Hi Jonas, we need a four-wheeled lunar rover testbed, for research teams who tune drive control in sand pits on Earth. It never flies. I expect to sell two a year, and our pilot customer should be driving the first one in six months, so we can't wait for tooling. Parts and shop work should stay under €60,000 a rover.

The teams must be able to drive and steer every wheel on its own, and to log the forces and moments that the ground puts into each one. Top speed is 0.1 m/s. It has to climb a 20° slope of loose sand, and keep all four wheels on the ground when one stands 300 mm higher than the rest. Sooner or later it will balance on two diagonal wheels, and it must survive that. The pit is 2.5 m wide: the rover has to turn on the spot in there and also drive sideways. Leave 300 mm free under the body for rocks. The sand is dry and fine and gets into everything.

Inside the body we need a place for 10 kg of instruments. Supply is 24 V, and one charge should last 3 hours at an average of 150 W. The customer's people lift it by hand, so aim for 62 kg without instruments. With its wheels straight it travels on a trailer with a bed of 1.8 x 1.8 m. The pit's cameras track balls that screw on with M4, and they look from above. People will stand close by, so I want one stop on the rover and one by radio, and both must cut the motors' power. If a wheel's drive or steering fails, one person with hand tools should be able to swap it at the pit without cutting a wire.

The designer's answer:

**What the sand and rocks ask**

1. **Loads.** I reckon with 81 kg: 71 kg estimated for the rover, 10 kg of instruments. That is 795 N, or 200 N a wheel, and 400 N a wheel on two diagonal ones. On 20° the slope pulls with 272 N; rolling resistance in sand, taken as 0.15, adds 112 N. With the centre of mass about 400 mm up, the lower pair bears 65 % of the load. Each lower wheel then pushes 384 x 0.646 / 2 = 124 N.

**Four wheels on uneven ground**

2. **Two rockers and a differential.** Springs lose. With one wheel 300 mm up, each of four springs moves 75 mm. If no wheel may lose more than half its 200 N, the rate is 1.3 N/mm, and the rover sags 150 mm under its own weight. Rockers share the load anywhere within their travel. Bevel gears under the floor couple them and keep the body at their mean angle; a balance bar would take room in or around the box. A 300 mm step tilts one rocker 17.5°, so each turns 8.7° against the body. They have 15°.

3. **Differential.** Two 24-tooth gears of module 3 mesh with two 16-tooth pinions. One wheel's 200 N at 500 mm gives 100 N m, or 1.6 kN on each mesh at the teeth's mean radius of 31 mm.

4. **Stops.** On two diagonal wheels, set straight, a rocker tilts to its stop, which moves the loaded wheel out to 533 mm from the pivot: 400 N x 0.533 m = 213 N m. An arm on each shaft meets polyurethane buffers 40 mm from the axis with 5.3 kN. Two 7075 bars on the floor back the buffers and tie the pinion carrier to the inner bearing blocks, because 2.5 mm of floor alone would bend.

5. **Beams and shafts.** The tyres run 307 mm outboard of the beam's middle, so 400 N twists it with 123 N m. A closed 60 x 40 x 2.5 tube of 6061 has 11 MPa of shear and 27 MPa of bending before its holes are counted; an open channel of that wall would twist some 300 times as far. Angle inserts back the tube at hub and brackets. Each 42CrMo4 half shaft runs in two bearings 203 mm apart. The buffer's force, 32 mm inboard of the inner bearing, bends it too: at the inner end of its 22 mm waist, 130 N m of bending and 213 N m of torque make 216 MPa combined. With the wheels turned outward, 197 and 295 N m make 309 MPa, and the beam's bending rises to 38.

**Steering beside the wheel**

6. **Wheel outboard of the steering axis.** With the tyre under the axis, steering would need little torque. But the sensor's underside, now 290 mm up, would have to clear a 390 mm tyre, and beam and body would rise by over 100 mm. I put the tyre 212 mm outboard. The price is torque: 124 N x 0.212 m = 26 N m, against a rating of 30.

7. **Range.** Each wheel turns 90° past the beam's end, for driving sideways, and 68° inward. A pin in an arc slot stops it 1° later.

8. **Bearing and force sensing.** Motor current shows drive torque but no side force, so a six-axis sensor sits between steering and knuckle. It bears 150 N m; two diagonal wheels give 400 N x 0.212 m = 85 N m. One crossed roller bearing, 30 x 55 x 10, takes that moment: 2 x 85 / 0.042 = 4 kN, against 8.36 kN.

**Eight gear units**

9. **Strain wave gear behind a small motor.** A worm would hold the rover on a slope, but it hides the ground's torque from the motor. I use one size 20 strain wave set, 160 to 1, for steering and drive, and only the 32 mm gearheads differ. That keeps types and cost down.
   - Wheel: 0.25 N m x 160 x 0.65 = 26 N m, rated 25. The slope needs 124 N x 0.195 m = 24 N m. At 800 rpm the wheel turns 30°/s, which is 0.102 m/s.
   - Steering: 0.4 N m x 160 x 0.65 = 41.6 N m, rated 30, at 18.75°/s.

10. **Wheel bearings.** Two angular contact bearings stand back to back, with load centres 43 mm apart. A ground spacer sets their preload, so the strain wave cup runs true.

11. **Tyre and rim.** A rigid metal wheel would have to be developed. A 130/70-8 pneumatic tyre can be bought, and at 0.4 bar its 200 N spread over some 5,000 mm². Someone will pump it to 2.5 bar, so twelve M5 screws hold the rim halves together. Their heads lie under the wheel flange, out of reach while the wheel is on.

**Body, power and sand**

12. **Box.** Bought corner connectors and rails sawn from case profile carry flat 1.2 mm panels, so there is no tooling. The box is 624 mm wide between beams 770 mm apart. Six M4 nuts ahead of the battery take the instruments; six holes in the lids take the camera balls.

13. **Supply and stop.** A 24 V, 20 Ah pack holds 480 Wh. The mushroom button and the radio contact are in series and drop a contactor in the motor supply. Logic stays on, so no angle is lost.

14. **Leads.** Each side's leads enter the beam on the pivot's axis, where movement is least. Two keyed plugs part each corner from the harness.

15. **Sand.** Lip seals close the steering joints, axles and rocker shafts, with a felt ring at the steering and a labyrinth at each wheel hub. Foam on the channel's lips guards the differential. The lids lie flush on the rails, metal on metal, with a seam 1 mm wide at the hatch's hinges. Foam strips round the three openings press against the lids from below, and the one at the hinges is 8 mm wide to bridge the seam. At the two hatch stops there is room for only 4 mm, which laps the hatch by 0.5 mm. Walls and floor are bedded on the rails in liquid gasket. Soft foam packed round the leads shuts each sleeve where it enters the box.

**Making two a year**

- Milled 6061 and 7075 (brackets, knuckles, blocks, hubs): open pockets, with corner radii of 6 mm or more in the deep ones.
- Turned aluminium and stainless: the axle housing's gear seat and the bearing seat next to it are cut in one chucking.
- Ground steel: half shafts, axles and cross pin; the axle has an undercut where the wheel runs out.
- Spun 6061 rims: even walls of 2.5 and 3 mm and generous radii, then heat-treated and drilled.
- Laser-cut 5052: flat panels; channel, trays and straps are bent at 2 mm radius.
- Sawn tube, angle, bar and case profile, drilled in jigs or on the mill.
- Bought: gear motors, strain wave sets, bearings, seals, bevel gears, sensors, tyres, battery, electronics and fasteners.

**Assembly and service**

1. Fit nuts, bars and buffers to the floor; hang pinions and half shafts under it; close the channel.
2. Fit electrics and battery, then frame, foam strips, front and side walls.
3. Bolt on the beams, then the corners, built and greased on the bench. Plug them in and pack the sleeves with foam at the box's wall.
4. Screw the wheels together on the bench; fit wheels, lids, hatch and rear wall.
5. To swap a corner, prop up its beam, part two plugs and undo four M6 screws through the beam's inner face.

**Check against the brief**

- Separate drive and steering, wheel forces: met, with eight gear motors and four six-axis sensors; the sensors' accuracy is to be tested.
- 0.1 m/s: met on firm ground, 0.102; in sand the wheels slip, so that is to be tested.
- 20° sand: 24 of 25 N m on paper, before brakes and motor covers add weight; to be tested. Under 3 kg more uses up the rating, so the drive's torque has to be worked out again with them.
- One wheel 300 mm up: met, 8.7° of 15°.
- Two diagonal wheels: missed. A buffer is rated at 5 kN and gets 5.3 with the wheels straight. With them turned outward for driving sideways, 400 N x 0.738 m is 295 N m, or 7.4 kN. Stronger buffers must take that and the blow as the rover tips onto them; the blow, and the beams with their holes, shafts, keys, arms, bars, steering bearings and force sensors that carry it, have to be worked out.
- Turning in 2.5 m: met, about 2.0 m. Sideways: met, 90°.
- 300 mm under the body: met, 343 mm below the screw heads. The knuckles beside the wheels hang to 138 mm.
- Sand sealing: missed at the motors, which stand bare. They need closed covers that take in the brakes too, so the covers' length has to be worked out with those; the motors' heat under them is to be tested. So are the seals, felt, foam and gasket everywhere else.
- 10 kg of instruments: met by weight, as the 81 kg include them; the bay is only 94 mm long fore and aft. Question to the buyer: do the instruments fit that?
- 3 h at 150 W: 3.2 h at nominal capacity; to be tested with current for the brakes included. Three hours leave all eight only 10 W, so the pack's size must be settled with them.
- 62 kg: missed. The estimate is 71 kg; rims for full pressure and four force sensors are part of that. Question to the buyer: will 71 kg plus brakes and motor covers do, if four people lift about 18 kg each?
- Trailer: met, 1,548 x 1,390 mm.
- Camera balls: met, six with M4 threads on top of the lids.
- Both stops: met, each cuts the motors' power. Standing still on a slope after a stop: missed. There are no brakes, and with shorted motors the rover creeps on a steep slope. All eight motors need brakes that spring shut when either stop cuts the power, since the slope's pull turns the steering too; their torque, room and current have to be worked out, and they add weight.
- Corner swap: met by layout, with two plugs and four M6 screws; to be tried at the pit. The corner's weight, which one person must hold, is still to be added up.
- €60,000: not costed; parts and shop work must be priced before release. Common gear units, a bought tyre and processes without moulds or dies serve it.
- First rover in six months: to be confirmed. The spun rims need formers, which are tooling, and delivery times are not checked; I have to get dates for both.
- Peaks: steering could reach 1.5 x 41.6 = 62 N m against the gear set's listed 40, and eight drivers could ask 40 A, and 80 at peak, of a 20 A fuse. So the controller caps steering at 40 N m, a corner's two drivers at 8 A for the sake of their 10 A fuse, and all eight at 16 A together, which leaves 4 A for electronics that take about 2.

The model below still lacks the brakes, the stronger buffers and the motor covers. I won't release it before they are in.

design.py (build123d, millimetres) builds the pieces and their assembly, and ends with product, the parts list, where each made piece names the folder of its shop programs. Its other words: bodies: what moves as one, the first standing still; joins: how the copies of a body hold; joints: a tree, each at 0 in the pose drawn; stops: copies that meet at the end of a range; couples: gears, screws, belts and cables; rolls: how it runs on the floor; cables: drawn only; order: each copy with the way it comes from, and how far; show: about six seconds of the product at work; along: threaded on before the wire is fixed; carries: the load of its use; yearly: how many are made in a year; spec: the ratings, loads, sizes and flows of such a product; drives: what moves each axis; tools: tool points with their payload; tolerances: datums, sizes and fits that matter, by piece. Part 1 of 5:

FILE: design.py
"""Four-wheeled lunar rover testbed: two rockers on a bevel differential, four steered and driven wheels.

The front is -y and the rover's left is +x. Pieces of a steering joint have z = 0 at the circular spline's seat;
pieces of a wheel drive have z outward from the steering axis; pieces of a pivot have z outward from the rover's middle.
"""
import math
from typing import NamedTuple

from build123d import *


class Turned(NamedTuple):
    """A round piece: where it starts on its axis, then (diameter, end) of each step outside and in the bore.
    A third figure is the radius that blends a step into the next."""
    start: float
    outside: tuple
    bore: tuple = ()


class Kidneys(NamedTuple):
    """Blind pockets about the axis that save weight: each runs so many degrees to either side of its middle."""
    middles: list
    radius: float
    sweep: float
    width: float
    depth: float


def ring(circle, count, first=0):
    """Points evenly spaced on a bolt circle."""
    return [(circle / 2 * math.cos(a), circle / 2 * math.sin(a)) for a in (math.radians(first + 360 * k / count) for k in range(count))]


def grid(xs, ys):
    return [(x, y) for x in xs for y in ys]


def turned_over(points):
    return [(x, -y) for x, y in points]


def both(*sizes):
    """Each size to either side of the middle."""
    return sorted({s * v for v in sizes for s in (-1, 1)})


# Shop standards
PITCH = {3: 0.5, 4: 0.7, 5: 0.8, 6: 1, 8: 1.25}
TAP_DRILL = {3: 2.5, 4: 3.3, 5: 4.2, 6: 5, 8: 6.8}
CLEAR = {3: 3.4, 4: 4.5, 5: 5.5, 6: 6.6, 8: 9}
COUNTERBORE = {3: (6, 3.3), 4: (7.5, 4.2), 5: (10, 5.3), 6: (11, 6.5)}  # diameter, depth
COUNTERSINK = 2.24  # of the thread's diameter, ISO 10642
RUN_OUT = 3  # pitches drilled past a blind thread
SLIP, CLOSE = 0.03, 0.01  # come off a plain pilot, and off one that centres a strain wave gear
EDGE = 0.5  # lead-in chamfers and shoulder radii
RING_CORNER, SEAT_CORNER = 0.3, 0.25  # least corner of the axle and steering bearings' rings (ISO 582), and the radius at their shoulders
DOWEL, DOWEL_LENGTH, DOWEL_PRESS, DOWEL_CLEAR = 5, 12, 4.98, 5.1  # pressed into one piece, sliding in the other
DOWEL_DEPTH, DOWEL_DRILLED, LONG_DOWEL = 9, 10.5, 14
CLINCH = {3: (4.2, 6.3, 1.5), 4: (5.4, 7.9, 2)}  # self-clinching nuts: hole, body, height

# Layout
TYRE_D = 390
AXLE_Z = TYRE_D / 2
PIVOT_Z = 390
STEER_X, STEER_Y = 500, 500
WHEEL_OFFSET = 212  # steering axis to the tyre's middle
ROCK = 15
STEER_OUT, STEER_IN = 90, 68  # past the beam's end; toward its middle. The stop pin lands 1 degree past each, with the tyre a finger's 25 clear of the beam

# Gear unit, eight alike: strain wave set of size 20 behind a 32 mm gear motor
WAVE_RATIO = 160
SPLINE_D, SPLINE_W, SPLINE_SEAT, SPLINE_PITCH_D = 70, 7.5, 2, 50.8
SPLINE_CIRCLE, SPLINE_THREAD = 62, 6.5
SPLINE_HOLES = ring(SPLINE_CIRCLE, 12, 15)
CUP_BOTTOM, CUP_BOSS_D, CUP_BOSS_H, CUP_BORE, CUP_ROOM = -21.3, 32, 4.3, 16, 53
CUP_HOLES, CUP_THREAD = ring(24, 8), 7
CUP_PINS, CUP_PIN_D, CUP_PIN_LENGTH = ring(24, 4, 22.5), 3, 10  # spring pins between the screws carry the torque: 150 N m in shear
CUP_PIN_DEPTH = CUP_PIN_LENGTH - CUP_BOSS_H + 0.8
CUP_BOSS_TOP, CUP_WASHER_T, CUP_SPIGOT = CUP_BOTTOM + CUP_BOSS_H, 2, 4
WAVE_HUB_D, WAVE_HUB_TOP, WAVE_BORE, WAVE_SET_Z = 21, 12.2, 9, 9.85  # the cam floats on this hub by an Oldham coupling
MOTOR_FACE, MOTOR_PILOT, MOTOR_PILOT_H, MOTOR_SHAFT, MOTOR_FLAT = 20, 16, 2, 6, 2.5
MOTOR_HOLES, MOTOR_THREAD = ring(26, 4, 45), 6
GEARHEAD_D, STEER_GEARHEAD, DRIVE_GEARHEAD = 32, 38, 32
MOTOR_D, MOTOR_LENGTH, ENCODER_LENGTH = 30, 66, 10
ADAPTER_D, ADAPTER_PILOT, ADAPTER_SEAT, ADAPTER_UNDER = 74, 54, 15, 13
ADAPTER_COLLAR_D, ADAPTER_TOP = 42, MOTOR_FACE + 3  # round the gearhead's foot
SPLINE_RING = Turned(3, ((ADAPTER_D, ADAPTER_SEAT),), ((SPLINE_D, SPLINE_W), (ADAPTER_PILOT, ADAPTER_SEAT)))
ADAPTER = Turned(ADAPTER_UNDER, ((ADAPTER_PILOT - CLOSE, ADAPTER_SEAT), (ADAPTER_D, MOTOR_FACE), (ADAPTER_COLLAR_D, ADAPTER_TOP)),
                 ((MOTOR_PILOT, MOTOR_FACE), (GEARHEAD_D + 1, ADAPTER_TOP)))
COUPLING = Turned(0, ((WAVE_BORE - CLOSE, WAVE_HUB_TOP), (13, 17)), ((MOTOR_SHAFT, 17),))
COUPLING_HOLE, SET_SCREW_WAYS = 3.1, ((1, 0, 0), (0, -1, 0))

# Rocker beam
BEAM_W, BEAM_H, BEAM_WALL, BEAM_LENGTH, BEAM_X = 40, 60, 2.5, 1106, 405
BEAM_INNER, BEAM_OUTER = BEAM_X - BEAM_W / 2, BEAM_X + BEAM_W / 2
HUB_BOLTS, HUB_ACCESS_D, HOSE_HOLE_D = both(57, 114), 28, 32
END_WINDOW_D, BRACKET_ACCESS_D = 42, 11
BRACKET_BOLTS, BRACKET_DOWELS = grid(both(32), both(16)), both(20)
BRANCH_Y, BRANCH_HOLE_D, BRANCH_BORE = 425, 20, 15
INSERT_H, INSERT_W, INSERT_WALL, END_INSERT_WALL = 50, 30, 5, 6  # stock angles
INSERT_TOP, INSERT_BACK = BEAM_H / 2 - BEAM_WALL, BEAM_W / 2 - BEAM_WALL
CENTRE_INSERT_LENGTH, END_INSERT_LENGTH, INSERT_WINDOW_D = 540, 90, 36
INSERT_WINDOWS = both(0, sum(HUB_BOLTS[2:]) / 2, 160, 200, 240)
INSERT_SCREWS = grid(range(-260, 261, 40), both(7))
BEAM_TIE_AT = (BEAM_X - 5, BEAM_LENGTH / 2 - 10)  # on the floor of the tube
EYE_D, EYE_WIRE, EYE_RISE, EYE_COLLAR, EYE_SHANK = 28, 5.5, 21, 14, 10

# Steering joint
STEER_SEAT = 374
BRACKET_ROOT, BRACKET_TIP, BRACKET_W, BRACKET_WALL, BRACKET_ROOT_WALL = BEAM_OUTER - STEER_X, 62, 100, 5, 12
BRACKET_MID = PIVOT_Z - STEER_SEAT
BRACKET_UNDER, BRACKET_TOP, BRACKET_TIP_TOP = BRACKET_MID - BEAM_H / 2, BRACKET_MID + BEAM_H / 2, 11
ROOT_LAND, TIP_LAND = 24, 12  # level lengths at both ends of the cheeks' slope
BRACKET_KNEE, BRACKET_CORNER, POCKET_CORNER = BRACKET_ROOT + BRACKET_ROOT_WALL, 2, 8.5
WELL_END, WELL_FLOOR = -41, BRACKET_UNDER + BRACKET_WALL
ROOT_POCKET_W, ROOT_POCKET_H, ROOT_POCKET_R, ROOT_POCKET_DEPTH = 28, 48, 6.5, 8  # against the beam; saves weight
BOSS_D, BOSS_UNDER = 98, -28.5
ROLLER_BORE, ROLLER_D, ROLLER_W, ROLLER_TOP, ROLLER_PITCH = 30, 55, 10, -27, 42
ROLLER_UNDER, ROLLER_MID, INNER_SHOULDER, OUTER_SHOULDER = ROLLER_TOP - ROLLER_W, ROLLER_TOP - ROLLER_W / 2, 39, 45
CAP_GAP = 0.5  # the cap stands off boss and collar, 0.3 at least, so its screws (1.2 N m) press the split outer ring shut; liquid gasket fills the gap
LIP_TOP, COLLAR_D, COLLAR_END, CAP_SOCKET = -23, 61.8, ROLLER_UNDER + CAP_GAP, 62  # the bearing sits in a collar of the bracket itself
CAP_D, CAP_UNDER, CAP_NOSE_D, CAP_NOSE = 90, -36, 70, -44
CAP_CIRCLE, CAP_THREAD = 80, 9
CAP_HOLES = ring(CAP_CIRCLE, 8, 22.5)
BOSS_KIDNEYS = Kidneys(both(45, 90, 135), 38, 6.5, 12, 18)
BEARING_CAP = Turned(CAP_NOSE, ((CAP_NOSE_D, CAP_UNDER), (CAP_D, BOSS_UNDER - CAP_GAP)), ((OUTER_SHOULDER, ROLLER_UNDER), (CAP_SOCKET, BOSS_UNDER - CAP_GAP)))
STOP_R, STOP_ANGLE, STOP_PIN_FOOT, STOP_SLOT_W, STOP_SLOT_DEPTH = 30, 180, 4, 6, 3.5  # the stop pin's foot clocks the force sensor
STOP_AT = ring(2 * STOP_R, 1, STOP_ANGLE)
CAP_DOWEL, SENSOR_DOWEL = ring(CAP_CIRCLE, 1, STOP_ANGLE), [(0, STOP_R)]  # these clock cap and knuckle, so the stop lies within 0.4 degrees
HOME_AT, HOME_D, HOME_PITCH, HOME_THREAD, HOME_LENGTH = (41, 0), 5, 0.5, 8, 45
HOME_GAP, CAM_STEP = 0.5, 1.5  # the switch is screwed down to this gap; half of the drum's rim is lower, so it tells which way home lies
DRUM_D, DRUM_TOP, DRUM_FLOOR, DRUM_UNDER, DRUM_SEAL_D, DRUM_SEAL_W = 84, -39, -44.5, -51, 78, 5
FELT_D, FELT_T = 76, 4  # fills the gap over the seal, so no sand lies on it
SENSOR_D, SENSOR_H, SENSOR_PILOT, SENSOR_PILOT_H, SENSOR_TOP, SENSOR_PIN_DEPTH = 82, 33, 20, 2.5, 6, 6
SENSOR_TOP_HOLES, SENSOR_BASE_HOLES, SENSOR_THREAD = ring(60, 8, 22.5), ring(60, 4, 45), 12  # all screwed from below, so the gear stays shut
SPIGOT_TOP = CUP_BOTTOM + CUP_SPIGOT
OUTPUT_FLANGE = Turned(DRUM_UNDER - SENSOR_PILOT_H, ((SENSOR_PILOT - SLIP, DRUM_UNDER), (DRUM_D, DRUM_TOP), (INNER_SHOULDER, ROLLER_UNDER, SEAT_CORNER),
                                                     (ROLLER_BORE, CUP_BOTTOM), (CUP_BORE - CLOSE, SPIGOT_TOP)))  # the cup seats on its solid hub
CLAMP_PITCH, CLAMP_TOP, CLAMP_THREAD_END = 0.75, CUP_BOTTOM - 0.7, ROLLER_TOP - 1  # a ring nut M30 x 0.75 (30 N m, thread lock) holds the inner ring and clears the cup
SPANNER_HOLES, SPANNER_HOLE_D, SPANNER_HOLE_DEPTH = ring((ROLLER_BORE + INNER_SHOULDER) / 2, 4), 2.5, 2.5
BEARING_CLAMP = Turned(ROLLER_TOP, ((INNER_SHOULDER, CLAMP_TOP),), ((ROLLER_BORE, CLAMP_TOP),))

# Knuckle: y is up from the axle
KNUCKLE_R, KNUCKLE_WALL, KNUCKLE_TOP, KNUCKLE_CEILING, KNUCKLE_KNEE = 57, 5, 84, 74, 65
KNUCKLE_FACE, KNUCKLE_FLOOR, KNUCKLE_BACK, KNUCKLE_TOE, KNUCKLE_CORNER = 35, 27, -24, 12, 11
KNUCKLE_PAD = STEER_SEAT + DRUM_UNDER - SENSOR_H - AXLE_Z
KNUCKLE_BORE, KNUCKLE_SOCKET, CHIN_R = 82, 3, 42.5
PAD_GROOVE, PAD_GROOVE_DEPTH = (26, 48), 17  # saves weight
PAD_POCKET, PAD_POCKET_D = [(0, -29)], 20  # over the chin, blind and as deep as the groove; saves weight
KEY_HOLES, KEY_HOLE_D, KEY_HOLE_DEPTH = SENSOR_BASE_HOLES[:2], 11, 13  # let a key reach the outer sensor screws, and sand run out
TIE_AT, TIE_BASE, TIE_RISE = (48, 8), 19, 10  # up, outward: a tie on the side toward the beam's end, a bare base on the other

# Wheel drive
DRIVE_SEAT = 48
CUP_END = DRIVE_SEAT - CUP_BOTTOM
AXLE_D, AXLE_BEARING_D, AXLE_BEARING_W, AXLE_BEARINGS = 25, 42, 9, (80, 107)  # angular contact, back to back: their load centres lie 43 apart
RIB_FROM, RIB_TO = AXLE_BEARINGS[0] + AXLE_BEARING_W, AXLE_BEARINGS[1]  # both outer rings seat on this rib of the housing
AXLE_SEAT_D, HOUSING_SEAT_D = AXLE_D + 0.01, AXLE_BEARING_D - 0.02  # the fits k5 and M6; the housing is warmed to take its bearings
AXLE_RING_D, AXLE_RACE_D = 30, 37  # over the inner ring, inside the outer ring
HOUSING_END, TRACK_START, TRACK_W = 118, AXLE_BEARINGS[1] + AXLE_BEARING_W, 12.5
HUB_START = TRACK_START + TRACK_W
HOUSING_HOLES, HOUSING_THREAD = ring(92, 6, 30), 10
LINER_D, LINER_END = 56, 76
AXLE_HOUSING = Turned(KNUCKLE_FACE - 3, ((KNUCKLE_BORE - 0.12, KNUCKLE_FACE), (112, 46, 2), (102, 85, 4), (84, HOUSING_END)),
                      ((77, DRIVE_SEAT - SPLINE_SEAT), (SPLINE_D, DRIVE_SEAT), (LINER_D, LINER_END),
                       (HOUSING_SEAT_D, RIB_FROM, SEAT_CORNER), (AXLE_RACE_D, RIB_TO, SEAT_CORNER), (HOUSING_SEAT_D, HOUSING_END)))
RELIEF_D, RELIEF_FROM, RELIEF_TO = 96, 58, 75  # saves weight
CUP_LINER = Turned(DRIVE_SEAT + 0.5, ((LINER_D - SLIP, LINER_END),), ((CUP_ROOM, LINER_END),))  # shuts the relief and keeps the grease on the cup
GEAR_KIDNEYS, HUB_KIDNEYS = Kidneys(range(0, 360, 60), 45, 17, 7, 20), Kidneys(range(0, 360, 60), 31.5, 11, 13, 38)
SEAL_CAP_HOLES, SEAL_CAP_THREAD, SEAL_CAP_TOP = ring(70, 6, 30), 10, HOUSING_END + 4
HUB_SEAL_D, SEAL_W, SEAL_NOSE_D, LABYRINTH = 40, 7, 52, 1
SEAL_CAP_GAP = 0.5  # its spigot stays clear of the bearing
SEAL_CAP = Turned(TRACK_START + SEAL_CAP_GAP, ((AXLE_BEARING_D - SLIP, HOUSING_END), (80, SEAL_CAP_TOP), (SEAL_NOSE_D, HUB_START - LABYRINTH)),
                  ((AXLE_RACE_D, HOUSING_END), (HUB_SEAL_D, HUB_START - LABYRINTH)))
# The spacer is ground to suit the measured rib and fits, so the axle's end screw draws the pair 0.016 past no play: 300 N of preload
INNER_SPACER = Turned(RIB_FROM, ((AXLE_RING_D, RIB_TO),), ((AXLE_D + 0.1, RIB_TO),))
HUB_BORE, AXLE_END, END_THREAD, AXLE_HOLLOW_D, AXLE_HOLLOW = 20, 168, 19, 13, 56
AXLE_PINS = turned_over(CUP_PINS)  # the cup faces the axle
AXLE = Turned(CUP_END - CUP_SPIGOT, ((CUP_BORE - CLOSE, CUP_END), (CUP_BOSS_D, AXLE_BEARINGS[0] - 1), (AXLE_RING_D, AXLE_BEARINGS[0]),
                                    (AXLE_SEAT_D, HUB_START - 1), (HUB_BORE - 0.02, AXLE_END)))
UNDERCUT_D, UNDERCUT_W = 24.5, 2  # at the axle's shoulder: the grinding wheel runs out here, and the inner ring lies flat
AXLE_KEY, AXLE_KEY_AT = (6, 6, 3.5, 2.8, 0.3, 32), 146  # DIN 6885: width, height, depth in the shaft and in the hub, chamfer, length
WASHER_D, WASHER_T = 30, 4  # under each shaft's end screw
HUB_D, HUB_END, HUB_FLOOR, HUB_HOLES, HUB_THREAD = 60, 192, AXLE_END + 2, ring(48, 6), 12
HUB_POCKETS, HUB_POCKET_D, HUB_POCKET_DEPTH = ring(45, 6, 30), 11, 58  # save weight
HUB_RECESS_D = 32  # round the end washer
HUB_PLAY = 0.15  # the wheel's flange goes on by hand
HUB_SEAM, HUB_SEAM_W, HUB_SEAM_D = 170, 1, 59
WHEEL_HUB = Turned(SEAL_CAP_TOP + LABYRINTH, ((HUB_D - HUB_PLAY, HUB_END),), ((SEAL_NOSE_D + LABYRINTH, HUB_START), (HUB_BORE, HUB_FLOOR), (HUB_RECESS_D, HUB_END)))
FLANGE_D, FLANGE_BACK, FLANGE_FACE, FLANGE_END, RIM_PILOT = 146, 190, 198, 208, 88
FLANGE_COLLAR_D, FLANGE_PILOT = 68, 10
FLANGE_NOSE_D, FLANGE_NOSE = 24, FLANGE_END + 4
FLANGE_POCKET_DEPTH = 11  # the hub's pockets go on in the flange
FLANGE_GROOVE, FLANGE_GROOVE_DEPTH = (89, 110), 5  # behind the rim; saves weight
RIM_HOLES, FLANGE_SPARE_HOLES = ring(124, 6, 30), ring(124, 6)
SPARE_CIRCLE, RIM_SPARE_D, FLANGE_SMALL_D = 99, 8, 5
RIM_SPARE_HOLES, FLANGE_SMALL_HOLES = ring(SPARE_CIRCLE, 4, 15), ring(SPARE_CIRCLE, 4, 30)
WHEEL_FLANGE = Turned(HUB_END - FLANGE_PILOT, ((FLANGE_COLLAR_D, FLANGE_BACK), (FLANGE_D, FLANGE_FACE), (RIM_PILOT - 0.4, FLANGE_END), (FLANGE_NOSE_D, FLANGE_NOSE)),
                      ((HUB_D, HUB_END), (HUB_RECESS_D, FLANGE_END - 4), (12, FLANGE_NOSE)))

# Rim and tyre: 8 inch bead seat, 3.5 inches between the flanges. They run at 0.3 to 0.5 bar on sand, and bear the tyre's full 2.5 bar
BEAD_D, RIM_W, RIM_LIP_D, RIM_LIP, RIM_WELL_D, BEAD_W = 202.4, 89, 228, 7, 176, 17
BEAD_TAPER = math.tan(math.radians(5))  # ETRTO seat of code 8: it has its diameter at the flange and falls toward the well
OUTER_RIM_T, INNER_RIM_T = 2.5, 3  # the outer half is backed all round by the rim ring, the inner one is held by the screws' flanges
RIM_RING_D, RIM_RING_BORE, RIM_RING_T = 152, RIM_PILOT + 0.5, 4
# The rim's own screws (2.5 N m) hold its halves against the air. Their heads lie in notches under the wheel flange, so a key reaches them only with the wheel off
RIM_SCREWS, NOTCH_D, NOTCH_DEPTH = ring(142, 12, 15), 14, 3.5
RIM_JOINT = FLANGE_FACE + INNER_RIM_T
OUTER_RIM_DEPTH, INNER_RIM_DEPTH = WHEEL_OFFSET + RIM_W / 2 - RIM_JOINT, RIM_JOINT - WHEEL_OFFSET + RIM_W / 2
VALVE_Z, VALVE_D, VALVE_HOLE_D = 20, 8, 10
TYRE_W, TREAD_PITCHES = 124, 32
CROWN = [(9, 40), (21, 53), (20, 60), (13, 58.5), (8, 55), (5.5, 49), (2, 31), (0, 8.5)]  # round the tread blocks: below the full radius, off the middle
GROOVE_FLOOR = [(14, 56), (8, 48), (5, 15)]
TREAD_RIB, TREAD_ZIG, TREAD_ROW, TREAD_GROOVE, TREAD_SIPE, TREAD_SWEEP = 5, 2.5, 31, 3.5, 1.6, 11

# Pivot and differential
MODULE, GEAR_TEETH, PINION_TEETH, GEAR_FACE, BACKLASH = 3, 24, 16, 13, 0.25
GEAR_FRONT, GEAR_BACK, GEAR_HUB_D, PINION_FRONT, PINION_BACK, PINION_HUB_D = 18, 40, 44, 23.5, 45, 30
CROSS_PIN_D, BUSH_D, BUSH_LENGTH, BUSH_FLANGE_D, BUSH_FLANGE_T = 12, 14, 15, 20, 1
SHAFT_D, SHAFT_END_D, SHAFT_COLLAR_D, SHAFT_WAIST_D, SHAFT_COLLAR = 30, 25, 35, 22, 6
PIVOT_BEARING_D, PIVOT_BEARING_W, PIVOT_RING_D, PIVOT_RACE_D = 55, 13, 38, 47
BLOCK_T, BLOCK_SEAT, INNER_BLOCK, OUTER_BLOCK = 18, 15, 76, 296  # the blocks' open faces
PIVOT_BEARINGS = (INNER_BLOCK + BLOCK_SEAT - PIVOT_BEARING_W, OUTER_BLOCK - BLOCK_SEAT)
ARM_END, ARM_REACH, ARM_TIP_R, ARM_HUB_R = 65, 49, 3, 21
BUFFER_D, BUFFER_H, BUFFER_STUD = 30, 30, 12
BUFFERS = grid(both((GEAR_BACK + ARM_END) / 2), both(40))
PIVOT_HUB_START, PIVOT_PILOT = 350, 36
HALF_SHAFT = Turned(GEAR_FRONT + 1, ((SHAFT_END_D - 0.02, ARM_END + 1), (SHAFT_D, INNER_BLOCK + BLOCK_SEAT), (SHAFT_COLLAR_D, PIVOT_BEARINGS[1]),
                                     (SHAFT_D, PIVOT_HUB_START - 1), (SHAFT_END_D - 0.02, BEAM_INNER + 1)))
WAIST_FROM, WAIST_TO, WAIST_RAMP = INNER_BLOCK + BLOCK_SEAT + SHAFT_COLLAR, PIVOT_BEARINGS[1] - SHAFT_COLLAR, 12
SHAFT_KEY, SHAFT_KEY_AT = (8, 7, 4, 3.3, 0.3, 32), 367.5  # DIN 6885
GEAR_KEY, GEAR_KEY_AT = (*SHAFT_KEY[:5], 45), 42  # runs through the gear and the stop arm
KEY_SEATS = (((*SHAFT_KEY[:5], 53), GEAR_KEY_AT - 4), (SHAFT_KEY, SHAFT_KEY_AT))  # the inner one is open to the shaft's end
GEAR_SLEEVE = Turned(ARM_END, ((SHAFT_COLLAR_D, PIVOT_BEARINGS[0]),), ((SHAFT_D + 0.1, PIVOT_BEARINGS[0]),))
PIVOT_SLEEVE = Turned(PIVOT_BEARINGS[1] + PIVOT_BEARING_W, ((SHAFT_COLLAR_D, PIVOT_HUB_START),), ((SHAFT_D + 0.1, PIVOT_HUB_START),))
PIVOT_HUB_BOSS_D, PIVOT_HUB_STEP, WING_T, WING_H, WING_ROOT = 42, 364, 12, 36, 9
WING_POCKETS, WING_POCKET_DEPTH = both(sum(HUB_BOLTS[2:]) / 2), 9  # against the beam; they save weight
WING_POCKET_L, WING_POCKET_W, WING_POCKET_R = 38, 24, 8.5
ENCODER_RING_D, ENCODER_W = 44, 10
PINION_SPACER = Turned(0.2 - PINION_FRONT, ((18, PINION_FRONT - 0.2),), ((CROSS_PIN_D + 0.2, PINION_FRONT - 0.2),))

# Box
BOX_W, BOX_L, BOX_H, BOX_Z = 624, 760, 264, 448
BOX_TOP, BOX_MID = BOX_Z + BOX_H, BOX_Z + BOX_H / 2
RAIL, RAIL_NOSE, RAIL_R, RAIL_BACK = 20, 7, 6, 5  # leg, bead that stays in view, its radius, depth of a leg's inner face
PANEL_T, PANEL_INSET, PANEL_R, SCREW_INSET = 1.2, 7.5, 2, 14
CORNER_LEG, CORNER_SCREW, CORNER_TONGUE, CORNER_THREAD = 27, 34, 42, 11.5
FLOOR_T = 2.5
FLOOR_TOP = BOX_Z + PANEL_T
FLOOR_UNDER = FLOOR_TOP - FLOOR_T
SEAMS, SEAM_GAP = (-108, 138), 1
CROSS_SCREWS, LONG_SCREWS, THUMB_SCREWS = both(0, 136), sorted((*both(234), *SEAMS)), both(204)
BEARER_W, BEARER_T, BEARER_ROW = 30, 8, 9
BEARERS = (SEAMS[0], SEAMS[1] - 2 * BEARER_ROW)
BEARER_LENGTH, BEARER_STEP = BOX_W - 2 * RAIL_BACK - 3, BOX_W / 2 - RAIL - 0.5
BEARER_GROOVE_LENGTH, BEARER_GROOVE_W, BEARER_GROOVE_DEPTH = 570, 12, 6  # saves weight
HINGES, HINGE_LENGTH, HINGE_LEAF, HINGE_T, HINGE_KNUCKLE, HINGE_SCREWS = both(90, 268), 36, 13, 1, 4, both(12)
HINGE_HOLES = [x + dx for x in HINGES for dx in HINGE_SCREWS]
OPENINGS = ((RAIL - BOX_L / 2, BEARERS[0] - BEARER_W / 2), (BEARERS[0] + BEARER_W / 2, BEARERS[1] - BEARER_W / 2), (BEARERS[1] + BEARER_W / 2, BOX_L / 2 - RAIL))
LID_SEAL_H, SEAM_SEAL_H, SEAM_SEAL_W, SEAM_LAP = 3, 7, 8, 4  # the foam is 4 and 8 high before the lids press it
LID_EDGE = BOX_W / 2 - SCREW_INSET
SEAM_SCREWS = both(0, 136, LID_EDGE)
BEARER_HOLES = [(x, y) for x in SEAM_SCREWS for y in both(BEARER_ROW)] + [(x, BEARER_ROW) for x in HINGE_HOLES]
BEARER_ENDS = both(LID_EDGE)  # each end is screwed up into a long rail, whatever lid is off
KNOB_AT, KNOB_THREAD = (0, 352), 6
HATCH_OPEN, CATCH_REACH, CATCH_T, CATCH_HEAD, CATCH_FOOT = 105, 45, 2, (70, 10), (4.5, 18)  # two hatch stops catch under the long rails
STIFFENER_W, STIFFENER_T, STIFFENER_LENGTH, STIFFENER_SCREWS = 15, 4, 220, both(0, 104)
CAP_AT, FRONT_CAP_D, FRONT_HOLE_D = (200, -22), 66, 60
HOSE_Z, HOSE_D, HOSE_BORE, GROMMET_D, GROMMET_HOLE_D = 500, 28, 26, 56, 42  # a woven sleeve that wraps round the leads and follows their bends
GROMMET_BORE = 26.5  # stretched over the hose
HOSE_START, HOSE_REACH, HOSE_HOOK, HOSE_END = 302, 447, 22, 416  # it ends on the pivot's axis, so the beam turns about it
HOSE_TIES = ((355, HOSE_Z), (418.5, PIVOT_Z))  # the second keeps the end behind the beam's grommet
PLUGS, PLUG_D, PLUG_HOLE_D = grid(both(0, 217), [-222]), 30, 25
FRONT_MARKERS, MIDDLE_MARKERS, MARKER_D = grid(both(284), [-350]), grid(both(0, 284), [15]) + [(135, 92)], 19
ANTENNA_Z, ANTENNA_OUT, ANTENNA_STUD = 680, 32, 6.35
LONG_ANTENNAS, SHORT_ANTENNAS, WHITE_ANTENNAS = (-256, -182), (-65,), (176, 262)
STOP_BUTTON_AT, MAIN_SWITCH_AT, CHARGE_SOCKET_AT, BUTTON_D = (60, 668), (130, 610), (230, 560), 22  # x, z on the rear wall
WALL_UNIT_SCREWS, INTERFACE_AT, RADIO_AT = both(33), (-251, 586), (263, 642)  # y, z on the side walls

# Centre housing: y is up from the pivot
SHEET_T, BEND_R = 1.5, 2
CHANNEL_W, CHANNEL_T, CHANNEL_BOTTOM = 120, 1.5, -44
CHANNEL_LIP, FOAM_W, FOAM_T, FOAM_SQUEEZED = 12, 12, 3, 2  # foam on the lips keeps sand out; liquid gasket does so round the outer blocks
BLOCK_W, BLOCK_TOP, BLOCK_BOTTOM, BLOCK_CORNER = CHANNEL_W - 2 * CHANNEL_T - 0.2, FLOOR_UNDER - PIVOT_Z, CHANNEL_BOTTOM + CHANNEL_T, BEND_R + 0.1
BLOCK_XS = both(INNER_BLOCK + BLOCK_T / 2, OUTER_BLOCK - BLOCK_T / 2)
BLOCK_BOLTS, BLOCK_DOWELS, BLOCK_THREAD = both(46), both(28), 11
BLOCK_WINDOWS, BLOCK_WINDOW_D = grid(both(43), both(17)) + grid(both(10), [44]), 16
CHANNEL_SCREWS, CHANNEL_THREAD, CHANNEL_HOLE_D = (-30, 2, 34), 10, 6
STRUT_XS, STRUT_D = both(140), 10  # two struts tie the channel's sides between the blocks
CHANNEL_STRUT = Turned(-BLOCK_W / 2, ((STRUT_D, BLOCK_W / 2),))
UNDER_SCREWS = both(40)  # from below into the inner blocks
CHEEK_R, CHEEK_T, CHEEK_HOLES = 102, 8, ring(70, 6)
FRAME_SCREW_X, FRAME_SCREW_YS, FRAME_THREAD = OUTER_BLOCK + CHEEK_T / 2, both(90), 7  # down through long rail and floor into each cheek: they hold the box against pitching
FRAME_SCREWS = grid(both(FRAME_SCREW_X), FRAME_SCREW_YS)
CARRIER_T, CARRIER_BOTTOM, CARRIER_BRIDGE, CARRIER_GAP, CARRIER_CORNER = 28, -16, 42, PINION_BACK + BUSH_FLANGE_T + 0.2, 6.5
CARRIER_BOLTS, CARRIER_DOWELS = grid(both(8), both(50)), both(DOWEL * 4)
BAR_LENGTH, BAR_W, BAR_T, BAR_Y = 190, 25, 10, 44.5  # two bars on the floor tie the carrier to the inner blocks and back the buffers; their screws are tightened to 5 N m
CROSS_PIN = Turned(0.4 - BLOCK_W / 2, ((CROSS_PIN_D - SLIP, BLOCK_W / 2 - 0.4),))

# Electrics
TRAY_SPACER_H, BOARD_SPACER_H = 12, 8
BATTERY_W, BATTERY_L, BATTERY_H = 180, 170, 130
TRAY_L, TRAY_LIP, STRAP_W, STRAP_FOOT = 234, 22, 20, 24
STRAPS, STRAP_BOLTS = both(26), both(108)  # the straps run crosswise, 19 from the poles
TRAY_WINDOWS, TRAY_WINDOW_D = grid(both(40), both(42)), 60
PAD_L = 140
TIE_DOWNS = grid(both(0, 120), (-165, -105))  # M4 nuts in the payload's bay, blanked by their screws
DRIVER_TRAYS, DRIVER_TRAY_W, DRIVER_TRAY_L, DRIVER_TRAY_H, DRIVER_TRAY_FOOT = grid(both(140), [-268]), 250, 130, 18, 22
DRIVER_TRAY_BOLTS, DRIVERS = grid(both(100), both(80)), both(31, 93)
EAR, EAR_T = 10, 2  # mounting flanges of the cased units
DRIVER, CONTROLLER, INERTIAL_UNIT, CONTACTOR, FUSE_HOLDER = (54, 84, 30), (160, 110, 50), (44, 36, 24), (44, 50, 58), (26, 56, 26)  # width, length, height
CONTROLLER_AT, INERTIAL_AT, CONTACTOR_AT, FUSE_AT, CHARGE_FUSE_AT = (-170, 240), (-190, 105), (-20, 250), (45, 175), (80, 175)
WALL_UNIT = (90, 60, 26)
BOARD_W, BOARD_L, BOARD_T, BOARD_R, BOARD_AT = 150, 90, 1.6, 3, (180, 245)
BOARD_HOLES, BOARD_HOLE_D = grid(both(0, 70), both(40)), 3.2
OUTLETS = [(-57 + 15 * k, -27) for k in range(4)]
BOARD_PLUGS = {"supply": (-50, 33), "contactor": (-22, 33), "coil": (15, 35), "stop": (31, 35), "radio": (51, 35), "logic": (40, -35), "drivers": (53, 15)}

# Harness. The five leads of a corner: diameter, place in the hose (toward that corner, toward the outside of the bends), height in the beam
LEADS = {"drive motor": (6, 3.1, 8, 371), "drive encoder": (5, 8.7, 3, 377), "steering motor": (6, 3.1, 1.8, 387),
         "force sensor": (4, 7.6, -2.5, 381.5), "steering encoder": (5, 2.6, -3.9, 393)}
LOOP = {"drive motor": -4.6, "drive encoder": 1, "force sensor": 5.6}  # these hang side by side from the tie in the beam's end to the one on the knuckle
BRANCH = {"steering motor": -3, "steering encoder": 3}  # these leave the beam beside the bracket
LOOP_PLUG, BRANCH_PLUG = (18, 52), (14, 44)  # diameter, length: the two plugs that part a corner from the harness
PLUG_ENTRY = 10  # a lead goes this far into its half of a plug
LOOP_TOP, LOOP_WAY = Vector(411, 603, 335), Vector(0.3, 0.35, -0.9).normalized()  # at the rear left corner
BRANCH_KNEE, BRANCH_SLOPE, BRANCH_RUN = 438, 55, 70


# ---------------------------------------------------------------- sketches and holes

UP, DOWN = (Align.CENTER, Align.CENTER, Align.MIN), (Align.CENTER, Align.CENTER, Align.MAX)


def path(points, closed=True):
    """Corners (x, y), (x, y, radius) or (x, y, -chamfer) as a list of (x, y, turn): turn is the radius of the arc
    that ends there, positive to the left, and 0 after a straight."""
    out = []
    for k, (x, y, *size) in enumerate(points):
        if not size or not size[0] or not closed and k in (0, len(points) - 1):
            out.append((x, y, 0))
            continue
        here = Vector(x, y)
        back, on = (Vector(*points[k - 1][:2]) - here).normalized(), (Vector(*points[(k + 1) % len(points)][:2]) - here).normalized()
        reach = -size[0] if size[0] < 0 else size[0] / math.tan(math.radians(back.get_angle(on)) / 2)
        first, last = here + back * reach, here + on * reach
        out += [(first.X, first.Y, 0), (last.X, last.Y, math.copysign(size[0], on.cross(back).Z) if size[0] > 0 else 0)]
    return [p for k, p in enumerate(out) if k == 0 or math.dist(p[:2], out[k - 1][:2]) > 1e-6]


def outline(points, plane=Plane.XY):
    """A sketch through rounded or chamfered corners."""
    corners = path(points)
    with BuildSketch(plane) as sketch:
        with BuildLine():
            for a, b in zip(corners, corners[1:] + corners[:1]):
                if b[2]:
                    RadiusArc(a[:2], b[:2], -b[2])
                elif math.dist(a[:2], b[:2]) > 1e-6:
                    Line(a[:2], b[:2])
        make_face()
    return sketch.sketch


def rectangle(x0, y0, x1, y1, corner=0):
    return [(x0, y0, corner), (x1, y0, corner), (x1, y1, corner), (x0, y1, corner)]


def contour(start, steps, inside=False):
    """The corners (r, z) along one side of a turned piece: edges are chamfered, shoulders have a radius."""
    points = [(steps[0][0] / 2, start, -EDGE)]
    for (d, z, *blend), (following, *_) in zip(steps, steps[1:]):
        hollow, (shoulder, edge) = (following > d) != inside, 2 * blend or (EDGE, -EDGE)
        points += [(d / 2, z, shoulder if hollow else edge), (following / 2, z, edge if hollow else shoulder)]
    return points + [(steps[-1][0] / 2, steps[-1][1], -EDGE)]


def half_section(piece):
    bore = contour(piece.start, piece.bore, inside=True) if piece.bore else [(0, piece.start), (0, piece.outside[-1][1])]
    return outline(contour(piece.start, piece.outside) + bore[::-1], Plane.XZ)


def beside(points, thickness):
    """The other face of a formed sheet, to the left of the line through these corners."""
    ways = [(Vector(*b[:2]) - Vector(*a[:2])).normalized() for a, b in zip(points, points[1:])]
    out = []
    for (x, y, *radius), before, after in zip(points, ways[:1] + ways, ways + ways[-1:]):
        shift = Vector(-before.Y - after.Y, before.X + after.X) * (thickness / (1 + before.dot(after)))
        out.append((x + shift.X, y + shift.Y, *(r - math.copysign(thickness, before.cross(after).Z) for r in radius)))
    return out


def formed(points, thickness, plane):
    return outline(points + beside(points, thickness)[::-1], plane)


def at(point, way=(0, 0, 1)):
    """A place whose z points the given way: out of a hole, or toward a screw's head."""
    return Location(Plane(point, z_dir=way))


def on(points, z, way=1):
    """Places at height z that look up (1) or down (-1)."""
    return [Location((x, y, z), (0 if way > 0 else 180, 0, 0)) for x, y in points]


def drill(places, d, depth):
    with Locations(*places):
        Cylinder(d / 2, depth, align=DOWN, mode=Mode.SUBTRACT)


def drilled_depth(size, thread):
    return thread + RUN_OUT * PITCH[size]


def tap(places, size, thread):
    """Blind tapped holes."""
    drill(places, size, thread)
    drill(places, TAP_DRILL[size], drilled_depth(size, thread))


def counterbore(places, size, depth):
    drill(places, CLEAR[size], depth)
    drill(places, *COUNTERBORE[size])


def countersink(places, size, depth):
    drill(places, CLEAR[size], depth)
    with Locations(*places):
        Cone(0, COUNTERSINK * size / 2, COUNTERSINK * size / 2, align=DOWN, mode=Mode.SUBTRACT)


def dowel_holes(places):
    drill(places, DOWEL_PRESS, DOWEL_DEPTH)
    drill(places, DOWEL - 0.2, DOWEL_DRILLED)


def lead_in(places, d):
    with Locations(*places):
        Cone(d / 2, d / 2 + EDGE, EDGE, align=DOWN, mode=Mode.SUBTRACT)


def disc(d, z0, z1, mode=Mode.ADD):
    with Locations((0, 0, z0)):
        Cylinder(d / 2, z1 - z0, align=UP, mode=mode)


def groove(plane, inner, outer, depth):
    with BuildSketch(plane) as sketch:
        Circle(outer / 2)
        Circle(inner / 2, mode=Mode.SUBTRACT)
    extrude(sketch.sketch, -depth, mode=Mode.SUBTRACT)


def kidneys(pockets, z, way):
    """In a face at height z that looks up (1) or down (-1)."""
    with BuildSketch(Plane.XY.offset(z)) as sketch:
        for middle in pockets.middles:
            SlotArc(CenterArc((0, 0), pockets.radius, middle - pockets.sweep, 2 * pockets.sweep), pockets.width)
    extrude(sketch.sketch, pockets.depth, dir=(0, 0, -way), mode=Mode.SUBTRACT)


def block(x0, y0, z0, x1, y1, z1, mode=Mode.ADD):
    with Locations((x0, y0, z0)):
        Box(x1 - x0, y1 - y0, z1 - z0, align=Align.MIN, mode=mode)


def keyway(bore, key, z0, z1):
    block(0, -key[0] / 2, z0, bore / 2 + key[3], key[0] / 2, z1, Mode.SUBTRACT)


def key_floor(shaft, key, z):
    """The floor of a key's seat, on the +x side of a shaft."""
    return Plane((shaft / 2 - key[2], 0, z), x_dir=(0, 0, 1), z_dir=(1, 0, 0))


def key_outline(key, plane=Plane.XY):
    with BuildSketch(plane) as sketch:
        SlotOverall(key[5], key[0])
    return sketch.sketch


# ---------------------------------------------------------------- gear unit

def make_spline_ring():
    with BuildPart() as part:
        revolve(half_section(SPLINE_RING), Axis.Z)
        drill(on(SPLINE_HOLES, ADAPTER_SEAT), CLEAR[3], ADAPTER_SEAT - SPLINE_W)
    return part.part


def make_motor_adapter():
    with BuildPart() as part:
        revolve(half_section(ADAPTER), Axis.Z)
        drill(on(SPLINE_HOLES, MOTOR_FACE), CLEAR[3], MOTOR_FACE - ADAPTER_SEAT)
        counterbore(on(MOTOR_HOLES, ADAPTER_UNDER, -1), 3, MOTOR_FACE - ADAPTER_UNDER)
    return part.part


def make_coupling():
    with BuildPart() as part:
        revolve(half_section(COUPLING), Axis.Z)
        drill([at(Vector(way) * WAVE_BORE / 2 + (0, 0, WAVE_SET_Z), way) for way in SET_SCREW_WAYS], COUPLING_HOLE, WAVE_BORE / 2)
    return part.part


def make_cup_washer():
    with BuildPart() as part:
        disc(CUP_BOSS_D, 0, CUP_WASHER_T)
        Hole(CUP_BORE / 2)
        drill(on(CUP_HOLES, CUP_WASHER_T), CLEAR[3], CUP_WASHER_T)
    return part.part


# ---------------------------------------------------------------- steering joint

BRACKET_PLAN = rectangle(BRACKET_ROOT, -BRACKET_W / 2, BRACKET_TIP, BRACKET_W / 2, BRACKET_CORNER)
BRACKET_POCKET = rectangle(BRACKET_KNEE, BRACKET_WALL - BRACKET_W / 2, BRACKET_TIP - BRACKET_WALL, BRACKET_W / 2 - BRACKET_WALL, POCKET_CORNER)
BRACKET_SLOPE = [(BRACKET_ROOT + ROOT_LAND, BRACKET_TOP), (BRACKET_TIP - TIP_LAND, BRACKET_TIP_TOP)]
ROOT_FACE = Plane((BRACKET_ROOT, 0, BRACKET_MID), x_dir=(0, 0, 1), z_dir=(-1, 0, 0))
ROOT_POCKET = rectangle(-ROOT_POCKET_H / 2, -ROOT_POCKET_W / 2, ROOT_POCKET_H / 2, ROOT_POCKET_W / 2, ROOT_POCKET_R)
BRACKET_WELL = rectangle(BRACKET_KNEE, BRACKET_WALL - BRACKET_W / 2, WELL_END, BRACKET_W / 2 - BRACKET_WALL, POCKET_CORNER)


def make_steering_bracket():
    with BuildPart() as part:
        extrude(outline(BRACKET_PLAN, Plane.XY.offset(BRACKET_UNDER)), BEAM_H)
        extrude(outline([*BRACKET_SLOPE, (BRACKET_TIP, BRACKET_TIP_TOP), (BRACKET_TIP, BRACKET_TOP)], Plane.XZ), BRACKET_W, both=True, mode=Mode.SUBTRACT)
        disc(BOSS_D, BOSS_UNDER, BRACKET_UNDER)
        disc(COLLAR_D, COLLAR_END, BOSS_UNDER)
        chamfer(part.faces().sort_by(Axis.Z)[0].edges(), EDGE)
        extrude(outline(BRACKET_POCKET, Plane.XY.offset(SPLINE_SEAT)), BEAM_H, mode=Mode.SUBTRACT)
        extrude(outline(BRACKET_WELL, Plane.XY.offset(WELL_FLOOR)), BEAM_H, mode=Mode.SUBTRACT)
        extrude(outline(ROOT_POCKET, ROOT_FACE), -ROOT_POCKET_DEPTH, mode=Mode.SUBTRACT)
        # seats of the circular spline and of the bearing, and the room for the cup between them
        for d, z0, z1 in ((SPLINE_D, 0, SPLINE_SEAT), (CUP_ROOM, LIP_TOP, 0), (OUTER_SHOULDER, ROLLER_TOP, LIP_TOP), (ROLLER_D, COLLAR_END, ROLLER_TOP)):
            disc(d, z0, z1, Mode.SUBTRACT)
        lead_in(on([(0, 0)], COLLAR_END, -1), ROLLER_D)
        kidneys(BOSS_KIDNEYS, BOSS_UNDER, -1)
        dowel_holes(on(CAP_DOWEL, BOSS_UNDER, -1))
        tap(on(SPLINE_HOLES, 0), 3, SPLINE_THREAD)
        tap(on(CAP_HOLES, BOSS_UNDER, -1), 4, CAP_THREAD)
        drill(on([HOME_AT], SPLINE_SEAT), HOME_D, HOME_THREAD)
        drill(on([HOME_AT], BOSS_UNDER, -1), CLEAR[HOME_D], SPLINE_SEAT - HOME_THREAD - BOSS_UNDER)
        drill([at((BRACKET_ROOT, y, BRACKET_MID + z), (-1, 0, 0)) for y, z in BRACKET_BOLTS], 6, BRACKET_ROOT_WALL)
        drill([at((BRACKET_ROOT, y, BRACKET_MID), (-1, 0, 0)) for y in BRACKET_DOWELS], DOWEL_PRESS, BRACKET_ROOT_WALL)
    return part.part


def make_bearing_cap():
    """For the rear left and front right corners. Its hard-anodised nose is the seal's track."""
    with BuildPart() as part:
        revolve(half_section(BEARING_CAP), Axis.Z)
        counterbore(on(CAP_HOLES, CAP_UNDER, -1), 4, BOSS_UNDER - CAP_UNDER)
        drill(on([HOME_AT], BOSS_UNDER), CLEAR[HOME_D], BOSS_UNDER - CAP_UNDER)
        drill(on(CAP_DOWEL, BOSS_UNDER), DOWEL_CLEAR, BOSS_UNDER - CAP_UNDER)
        with BuildSketch(Plane.XY.offset(CAP_NOSE)):  # the stop pin runs here
            SlotArc(CenterArc((0, 0), STOP_R, STOP_ANGLE - STEER_IN, STEER_IN + STEER_OUT), STOP_SLOT_W)
        extrude(amount=STOP_SLOT_DEPTH, mode=Mode.SUBTRACT)
    return part.part


def make_mirrored_cap():
    with BuildPart() as part:
        add(mirror(make_bearing_cap(), Plane.XZ, mode=Mode.PRIVATE))
    return part.part


def make_output_flange():
    with BuildPart() as part:
        revolve(half_section(OUTPUT_FLANGE), Axis.Z)
        with BuildSketch(Plane.XY.offset(DRUM_FLOOR)):  # takes the seal and the cap's nose
            Circle(DRUM_SEAL_D / 2)
            Circle(INNER_SHOULDER / 2, mode=Mode.SUBTRACT)
        extrude(amount=ROLLER_UNDER - DRUM_FLOOR, mode=Mode.SUBTRACT)
        with BuildSketch(Plane.XY.offset(DRUM_TOP)):  # the low half of the home switch's cam
            Rectangle(DRUM_D, DRUM_D / 2, align=(Align.CENTER, Align.MIN))
            Circle(CAP_NOSE_D / 2, mode=Mode.SUBTRACT)
        extrude(amount=-CAM_STEP, mode=Mode.SUBTRACT)
        tap(on(CUP_HOLES, CUP_BOTTOM), 3, CUP_THREAD)
        drill(on(CUP_PINS, CUP_BOTTOM), CUP_PIN_D, CUP_PIN_DEPTH)
        drill(on(SENSOR_TOP_HOLES, DRUM_FLOOR), 4, DRUM_FLOOR - DRUM_UNDER)
        drill(on(STOP_AT, DRUM_FLOOR), DOWEL_PRESS, DRUM_FLOOR - DRUM_UNDER)
    return part.part


def make_bearing_clamp():
    with BuildPart() as part:
        revolve(half_section(BEARING_CLAMP), Axis.Z)
        drill(on(SPANNER_HOLES, CLAMP_TOP), SPANNER_HOLE_D, SPANNER_HOLE_DEPTH)
    return part.part


def horseshoe(radius, top, corner=0):
    return [(-radius, -radius, radius), (radius, -radius, radius), (radius, top, corner), (-radius, top, corner)]


KNUCKLE_POCKET = horseshoe(KNUCKLE_R - KNUCKLE_WALL, KNUCKLE_CEILING, KNUCKLE_CORNER)
KNUCKLE_SLOPE = [(KNUCKLE_KNEE, KNUCKLE_BACK), (-KNUCKLE_R, KNUCKLE_TOE)]
CHIN_PEAK = CHIN_R * math.sqrt(2)  # the chin carries the pad where that overhangs the back

KNUCKLE_CHIN = [(-KNUCKLE_R, 0), (-KNUCKLE_R, KNUCKLE_BACK), (-CHIN_PEAK - KNUCKLE_BACK, KNUCKLE_BACK, KNUCKLE_CORNER), (0, -CHIN_PEAK, CHIN_R),
                (CHIN_PEAK + KNUCKLE_BACK, KNUCKLE_BACK, KNUCKLE_CORNER), (KNUCKLE_R, KNUCKLE_BACK), (KNUCKLE_R, 0)]


def make_knuckle():
    with BuildPart() as part:
        extrude(outline(horseshoe(KNUCKLE_R, KNUCKLE_TOP), Plane.XY.offset(KNUCKLE_BACK)), KNUCKLE_FACE - KNUCKLE_BACK)
        extrude(outline([*KNUCKLE_SLOPE, (-KNUCKLE_R, KNUCKLE_BACK)], Plane.YZ), 2 * KNUCKLE_R, both=True, mode=Mode.SUBTRACT)
        extrude(outline(KNUCKLE_CHIN, Plane.XZ.offset(-KNUCKLE_CEILING)), KNUCKLE_TOP - KNUCKLE_CEILING, dir=(0, 1, 0))
        with Locations(at((0, KNUCKLE_PAD, 0), (0, 1, 0))):  # pad for the force sensor
            Cylinder(DRUM_D / 2, KNUCKLE_PAD - KNUCKLE_TOP, align=DOWN)
        extrude(outline(KNUCKLE_POCKET, Plane.XY.offset(KNUCKLE_FLOOR)), -DRUM_D, mode=Mode.SUBTRACT)
        disc(KNUCKLE_BORE, KNUCKLE_FLOOR, KNUCKLE_FACE, Mode.SUBTRACT)
        lead_in(on([(0, 0)], KNUCKLE_FACE), KNUCKLE_BORE)
        drill(on(HOUSING_HOLES, KNUCKLE_FACE), CLEAR[5], KNUCKLE_FACE - KNUCKLE_FLOOR)
        drill([at((0, KNUCKLE_PAD, 0), (0, 1, 0))], SENSOR_PILOT, KNUCKLE_SOCKET)
        groove(Plane.ZX.offset(KNUCKLE_PAD), *PAD_GROOVE, PAD_GROOVE_DEPTH)
        drill([at((x, KNUCKLE_PAD, z), (0, 1, 0)) for x, z in PAD_POCKET], PAD_POCKET_D, PAD_GROOVE_DEPTH)
        dowel_holes([at((x, KNUCKLE_PAD, z), (0, 1, 0)) for z, x in SENSOR_DOWEL])
        drill([at((x, KNUCKLE_PAD, z), (0, 1, 0)) for x, z in SENSOR_BASE_HOLES], CLEAR[6], KNUCKLE_PAD - KNUCKLE_CEILING)
        drill([at((x, -KNUCKLE_R, z), (0, -1, 0)) for x, z in KEY_HOLES], KEY_HOLE_D, KEY_HOLE_DEPTH)
    return part.part


# ---------------------------------------------------------------- wheel drive and wheel

def make_axle_housing():
    with BuildPart() as part:
        revolve(half_section(AXLE_HOUSING), Axis.Z)
        disc(RELIEF_D, RELIEF_FROM, RELIEF_TO, Mode.SUBTRACT)
        tap(on(HOUSING_HOLES, KNUCKLE_FACE, -1), 5, HOUSING_THREAD)
        tap(on(SPLINE_HOLES, DRIVE_SEAT, -1), 3, SPLINE_THREAD)
        tap(on(SEAL_CAP_HOLES, HOUSING_END), 4, SEAL_CAP_THREAD)
        kidneys(GEAR_KIDNEYS, KNUCKLE_FACE, -1)
        kidneys(HUB_KIDNEYS, HOUSING_END, 1)
    return part.part


def make_cup_liner():
    with BuildPart() as part:
        revolve(half_section(CUP_LINER), Axis.Z)
    return part.part


def make_seal_cap():
    with BuildPart() as part:
        revolve(half_section(SEAL_CAP), Axis.Z)
        drill(on(SEAL_CAP_HOLES, SEAL_CAP_TOP), CLEAR[4], SEAL_CAP_TOP - HOUSING_END)
    return part.part


def make_axle():
    with BuildPart() as part:
        revolve(half_section(AXLE), Axis.Z)
        groove(Plane.XY.offset(AXLE_BEARINGS[0] + UNDERCUT_W), UNDERCUT_D, AXLE_RING_D, UNDERCUT_W)
        extrude(key_outline(AXLE_KEY, key_floor(HUB_BORE, AXLE_KEY, AXLE_KEY_AT)), HUB_BORE, mode=Mode.SUBTRACT)
        tap(on(CUP_HOLES, CUP_END, -1), 3, CUP_THREAD)
        drill(on(AXLE_PINS, CUP_END, -1), CUP_PIN_D, CUP_PIN_DEPTH)
        tap(on([(0, 0)], AXLE_END), 8, END_THREAD)
        drill(on([(0, 0)], AXLE.start, -1), AXLE_HOLLOW_D, AXLE_HOLLOW)
    return part.part


def make_inner_spacer():
    with BuildPart() as part:
        revolve(half_section(INNER_SPACER), Axis.Z)
    return part.part


def make_wheel_hub():
    with BuildPart() as part:
        revolve(half_section(WHEEL_HUB), Axis.Z)
        groove(Plane.XY.offset(HUB_SEAM), HUB_SEAM_D, HUB_D, HUB_SEAM_W)
        keyway(HUB_BORE, AXLE_KEY, HUB_START, HUB_FLOOR)
        tap(on(HUB_HOLES, HUB_END), 6, HUB_THREAD)
        drill(on(HUB_POCKETS, HUB_END), HUB_POCKET_D, HUB_POCKET_DEPTH)
    return part.part


def make_wheel_flange():
    with BuildPart() as part:
        revolve(half_section(WHEEL_FLANGE), Axis.Z)
        groove(Plane.XY.offset(FLANGE_FACE), *FLANGE_GROOVE, FLANGE_GROOVE_DEPTH)
        counterbore(on(HUB_HOLES, FLANGE_END), 6, FLANGE_END - HUB_END)
        drill(on(RIM_HOLES, FLANGE_FACE), 8, FLANGE_FACE - FLANGE_BACK)
        drill(on(FLANGE_SPARE_HOLES, FLANGE_FACE), CLEAR[8], FLANGE_FACE - FLANGE_BACK)
        drill(on(RIM_SPARE_HOLES, FLANGE_FACE), RIM_SPARE_D, FLANGE_FACE - FLANGE_BACK)
        drill(on(FLANGE_SMALL_HOLES, FLANGE_FACE), FLANGE_SMALL_D, FLANGE_FACE - FLANGE_BACK)
        drill(on(RIM_SCREWS, FLANGE_FACE), NOTCH_D, NOTCH_DEPTH)
        drill(on(HUB_POCKETS, HUB_END, -1), HUB_POCKET_D, FLANGE_POCKET_DEPTH)
    return part.part


def rim_line(depth):
    """The tyre's side of a rim half, from the pilot over the well and the bead seat to the lip."""
    return [(RIM_PILOT / 2, 0), (RIM_WELL_D / 2, 0, 8), (RIM_WELL_D / 2, depth - BEAD_W - 5, 3), (BEAD_D / 2 - BEAD_W * BEAD_TAPER, depth - BEAD_W, 6),
            (BEAD_D / 2, depth, 3), (RIM_LIP_D / 2, depth, 6), (RIM_LIP_D / 2, depth + RIM_LIP)]


OUTER_RIM_HOLES = {CLEAR[8]: RIM_HOLES, CLEAR[5]: RIM_SCREWS, RIM_SPARE_D: RIM_SPARE_HOLES}
INNER_RIM_HOLES = {d: turned_over(points) for d, points in OUTER_RIM_HOLES.items()}


def make_outer_rim():
    with BuildPart() as part:
        revolve(formed(rim_line(OUTER_RIM_DEPTH), OUTER_RIM_T, Plane.XZ), Axis.Z)
        for d, points in OUTER_RIM_HOLES.items():
            drill(on(points, OUTER_RIM_T), d, OUTER_RIM_T)
        drill([at((RIM_WELL_D / 2, 0, VALVE_Z), (1, 0, 0))], VALVE_HOLE_D, 2 * OUTER_RIM_T)
    return part.part


def make_inner_rim():
    with BuildPart() as part:
        revolve(formed(rim_line(INNER_RIM_DEPTH), INNER_RIM_T, Plane.XZ), Axis.Z)
        for d, points in INNER_RIM_HOLES.items():
            drill(on(points, INNER_RIM_T), d, INNER_RIM_T)
    return part.part


def make_rim_ring():
    with BuildPart() as part:
        disc(RIM_RING_D, 0, RIM_RING_T)
        Hole(RIM_RING_BORE / 2)
        drill(on(RIM_HOLES, RIM_RING_T), CLEAR[8], RIM_RING_T)
        drill(on(RIM_SPARE_HOLES, RIM_RING_T), RIM_SPARE_D, RIM_RING_T)
        drill(on(RIM_SCREWS, RIM_RING_T), 5, RIM_RING_T)
    return part.part


# ---------------------------------------------------------------- rocker beam: x along it, y up, z outward

BEAM_ENDS = both(STEER_Y)
BEAM_BRACKET_HOLES = [(end + x, y) for end in BEAM_ENDS for x, y in BRACKET_BOLTS]
BEAM_DOWEL_HOLES = [(end + x, 0) for end in BEAM_ENDS for x in BRACKET_DOWELS]


def make_beam():
    with BuildPart() as part:
        with BuildSketch(Plane.YZ):
            RectangleRounded(BEAM_H, BEAM_W, 1)
            Rectangle(BEAM_H - 2 * BEAM_WALL, BEAM_W - 2 * BEAM_WALL, mode=Mode.SUBTRACT)
        extrude(amount=BEAM_LENGTH / 2, both=True)
        for points, d in (([(0, 0)], HOSE_HOLE_D), (grid(HUB_BOLTS, [0]), HUB_ACCESS_D), (grid(both(BRANCH_Y), [0]), BRANCH_HOLE_D),
                          (BEAM_BRACKET_HOLES, CLEAR[6]), (BEAM_DOWEL_HOLES, DOWEL_CLEAR)):
            drill(on(points, BEAM_W / 2), d, BEAM_WALL)
        for points, d in (([(0, 0)], PIVOT_PILOT), (grid(HUB_BOLTS, [0]), CLEAR[8]), (grid(BEAM_ENDS, [0]), END_WINDOW_D), (BEAM_BRACKET_HOLES, BRACKET_ACCESS_D)):
            drill(on(points, -BEAM_W / 2, -1), d, BEAM_WALL)
        countersink([at((x, BEAM_H / 2, z), (0, 1, 0)) for x, z in INSERT_SCREWS], 3, BEAM_WALL)
        drill([at((x, BEAM_H / 2, 0), (0, 1, 0)) for x in BEAM_ENDS], CLEAR[6], BEAM_WALL)
    return part.part


def angle_section(wall):
    """Stock angle with its heel on the axis: the long leg along +y, the short one along +z."""
    return outline([(0, 0), (INSERT_H, 0), (INSERT_H, wall), (wall, wall), (wall, INSERT_W), (0, INSERT_W)], Plane.YZ)
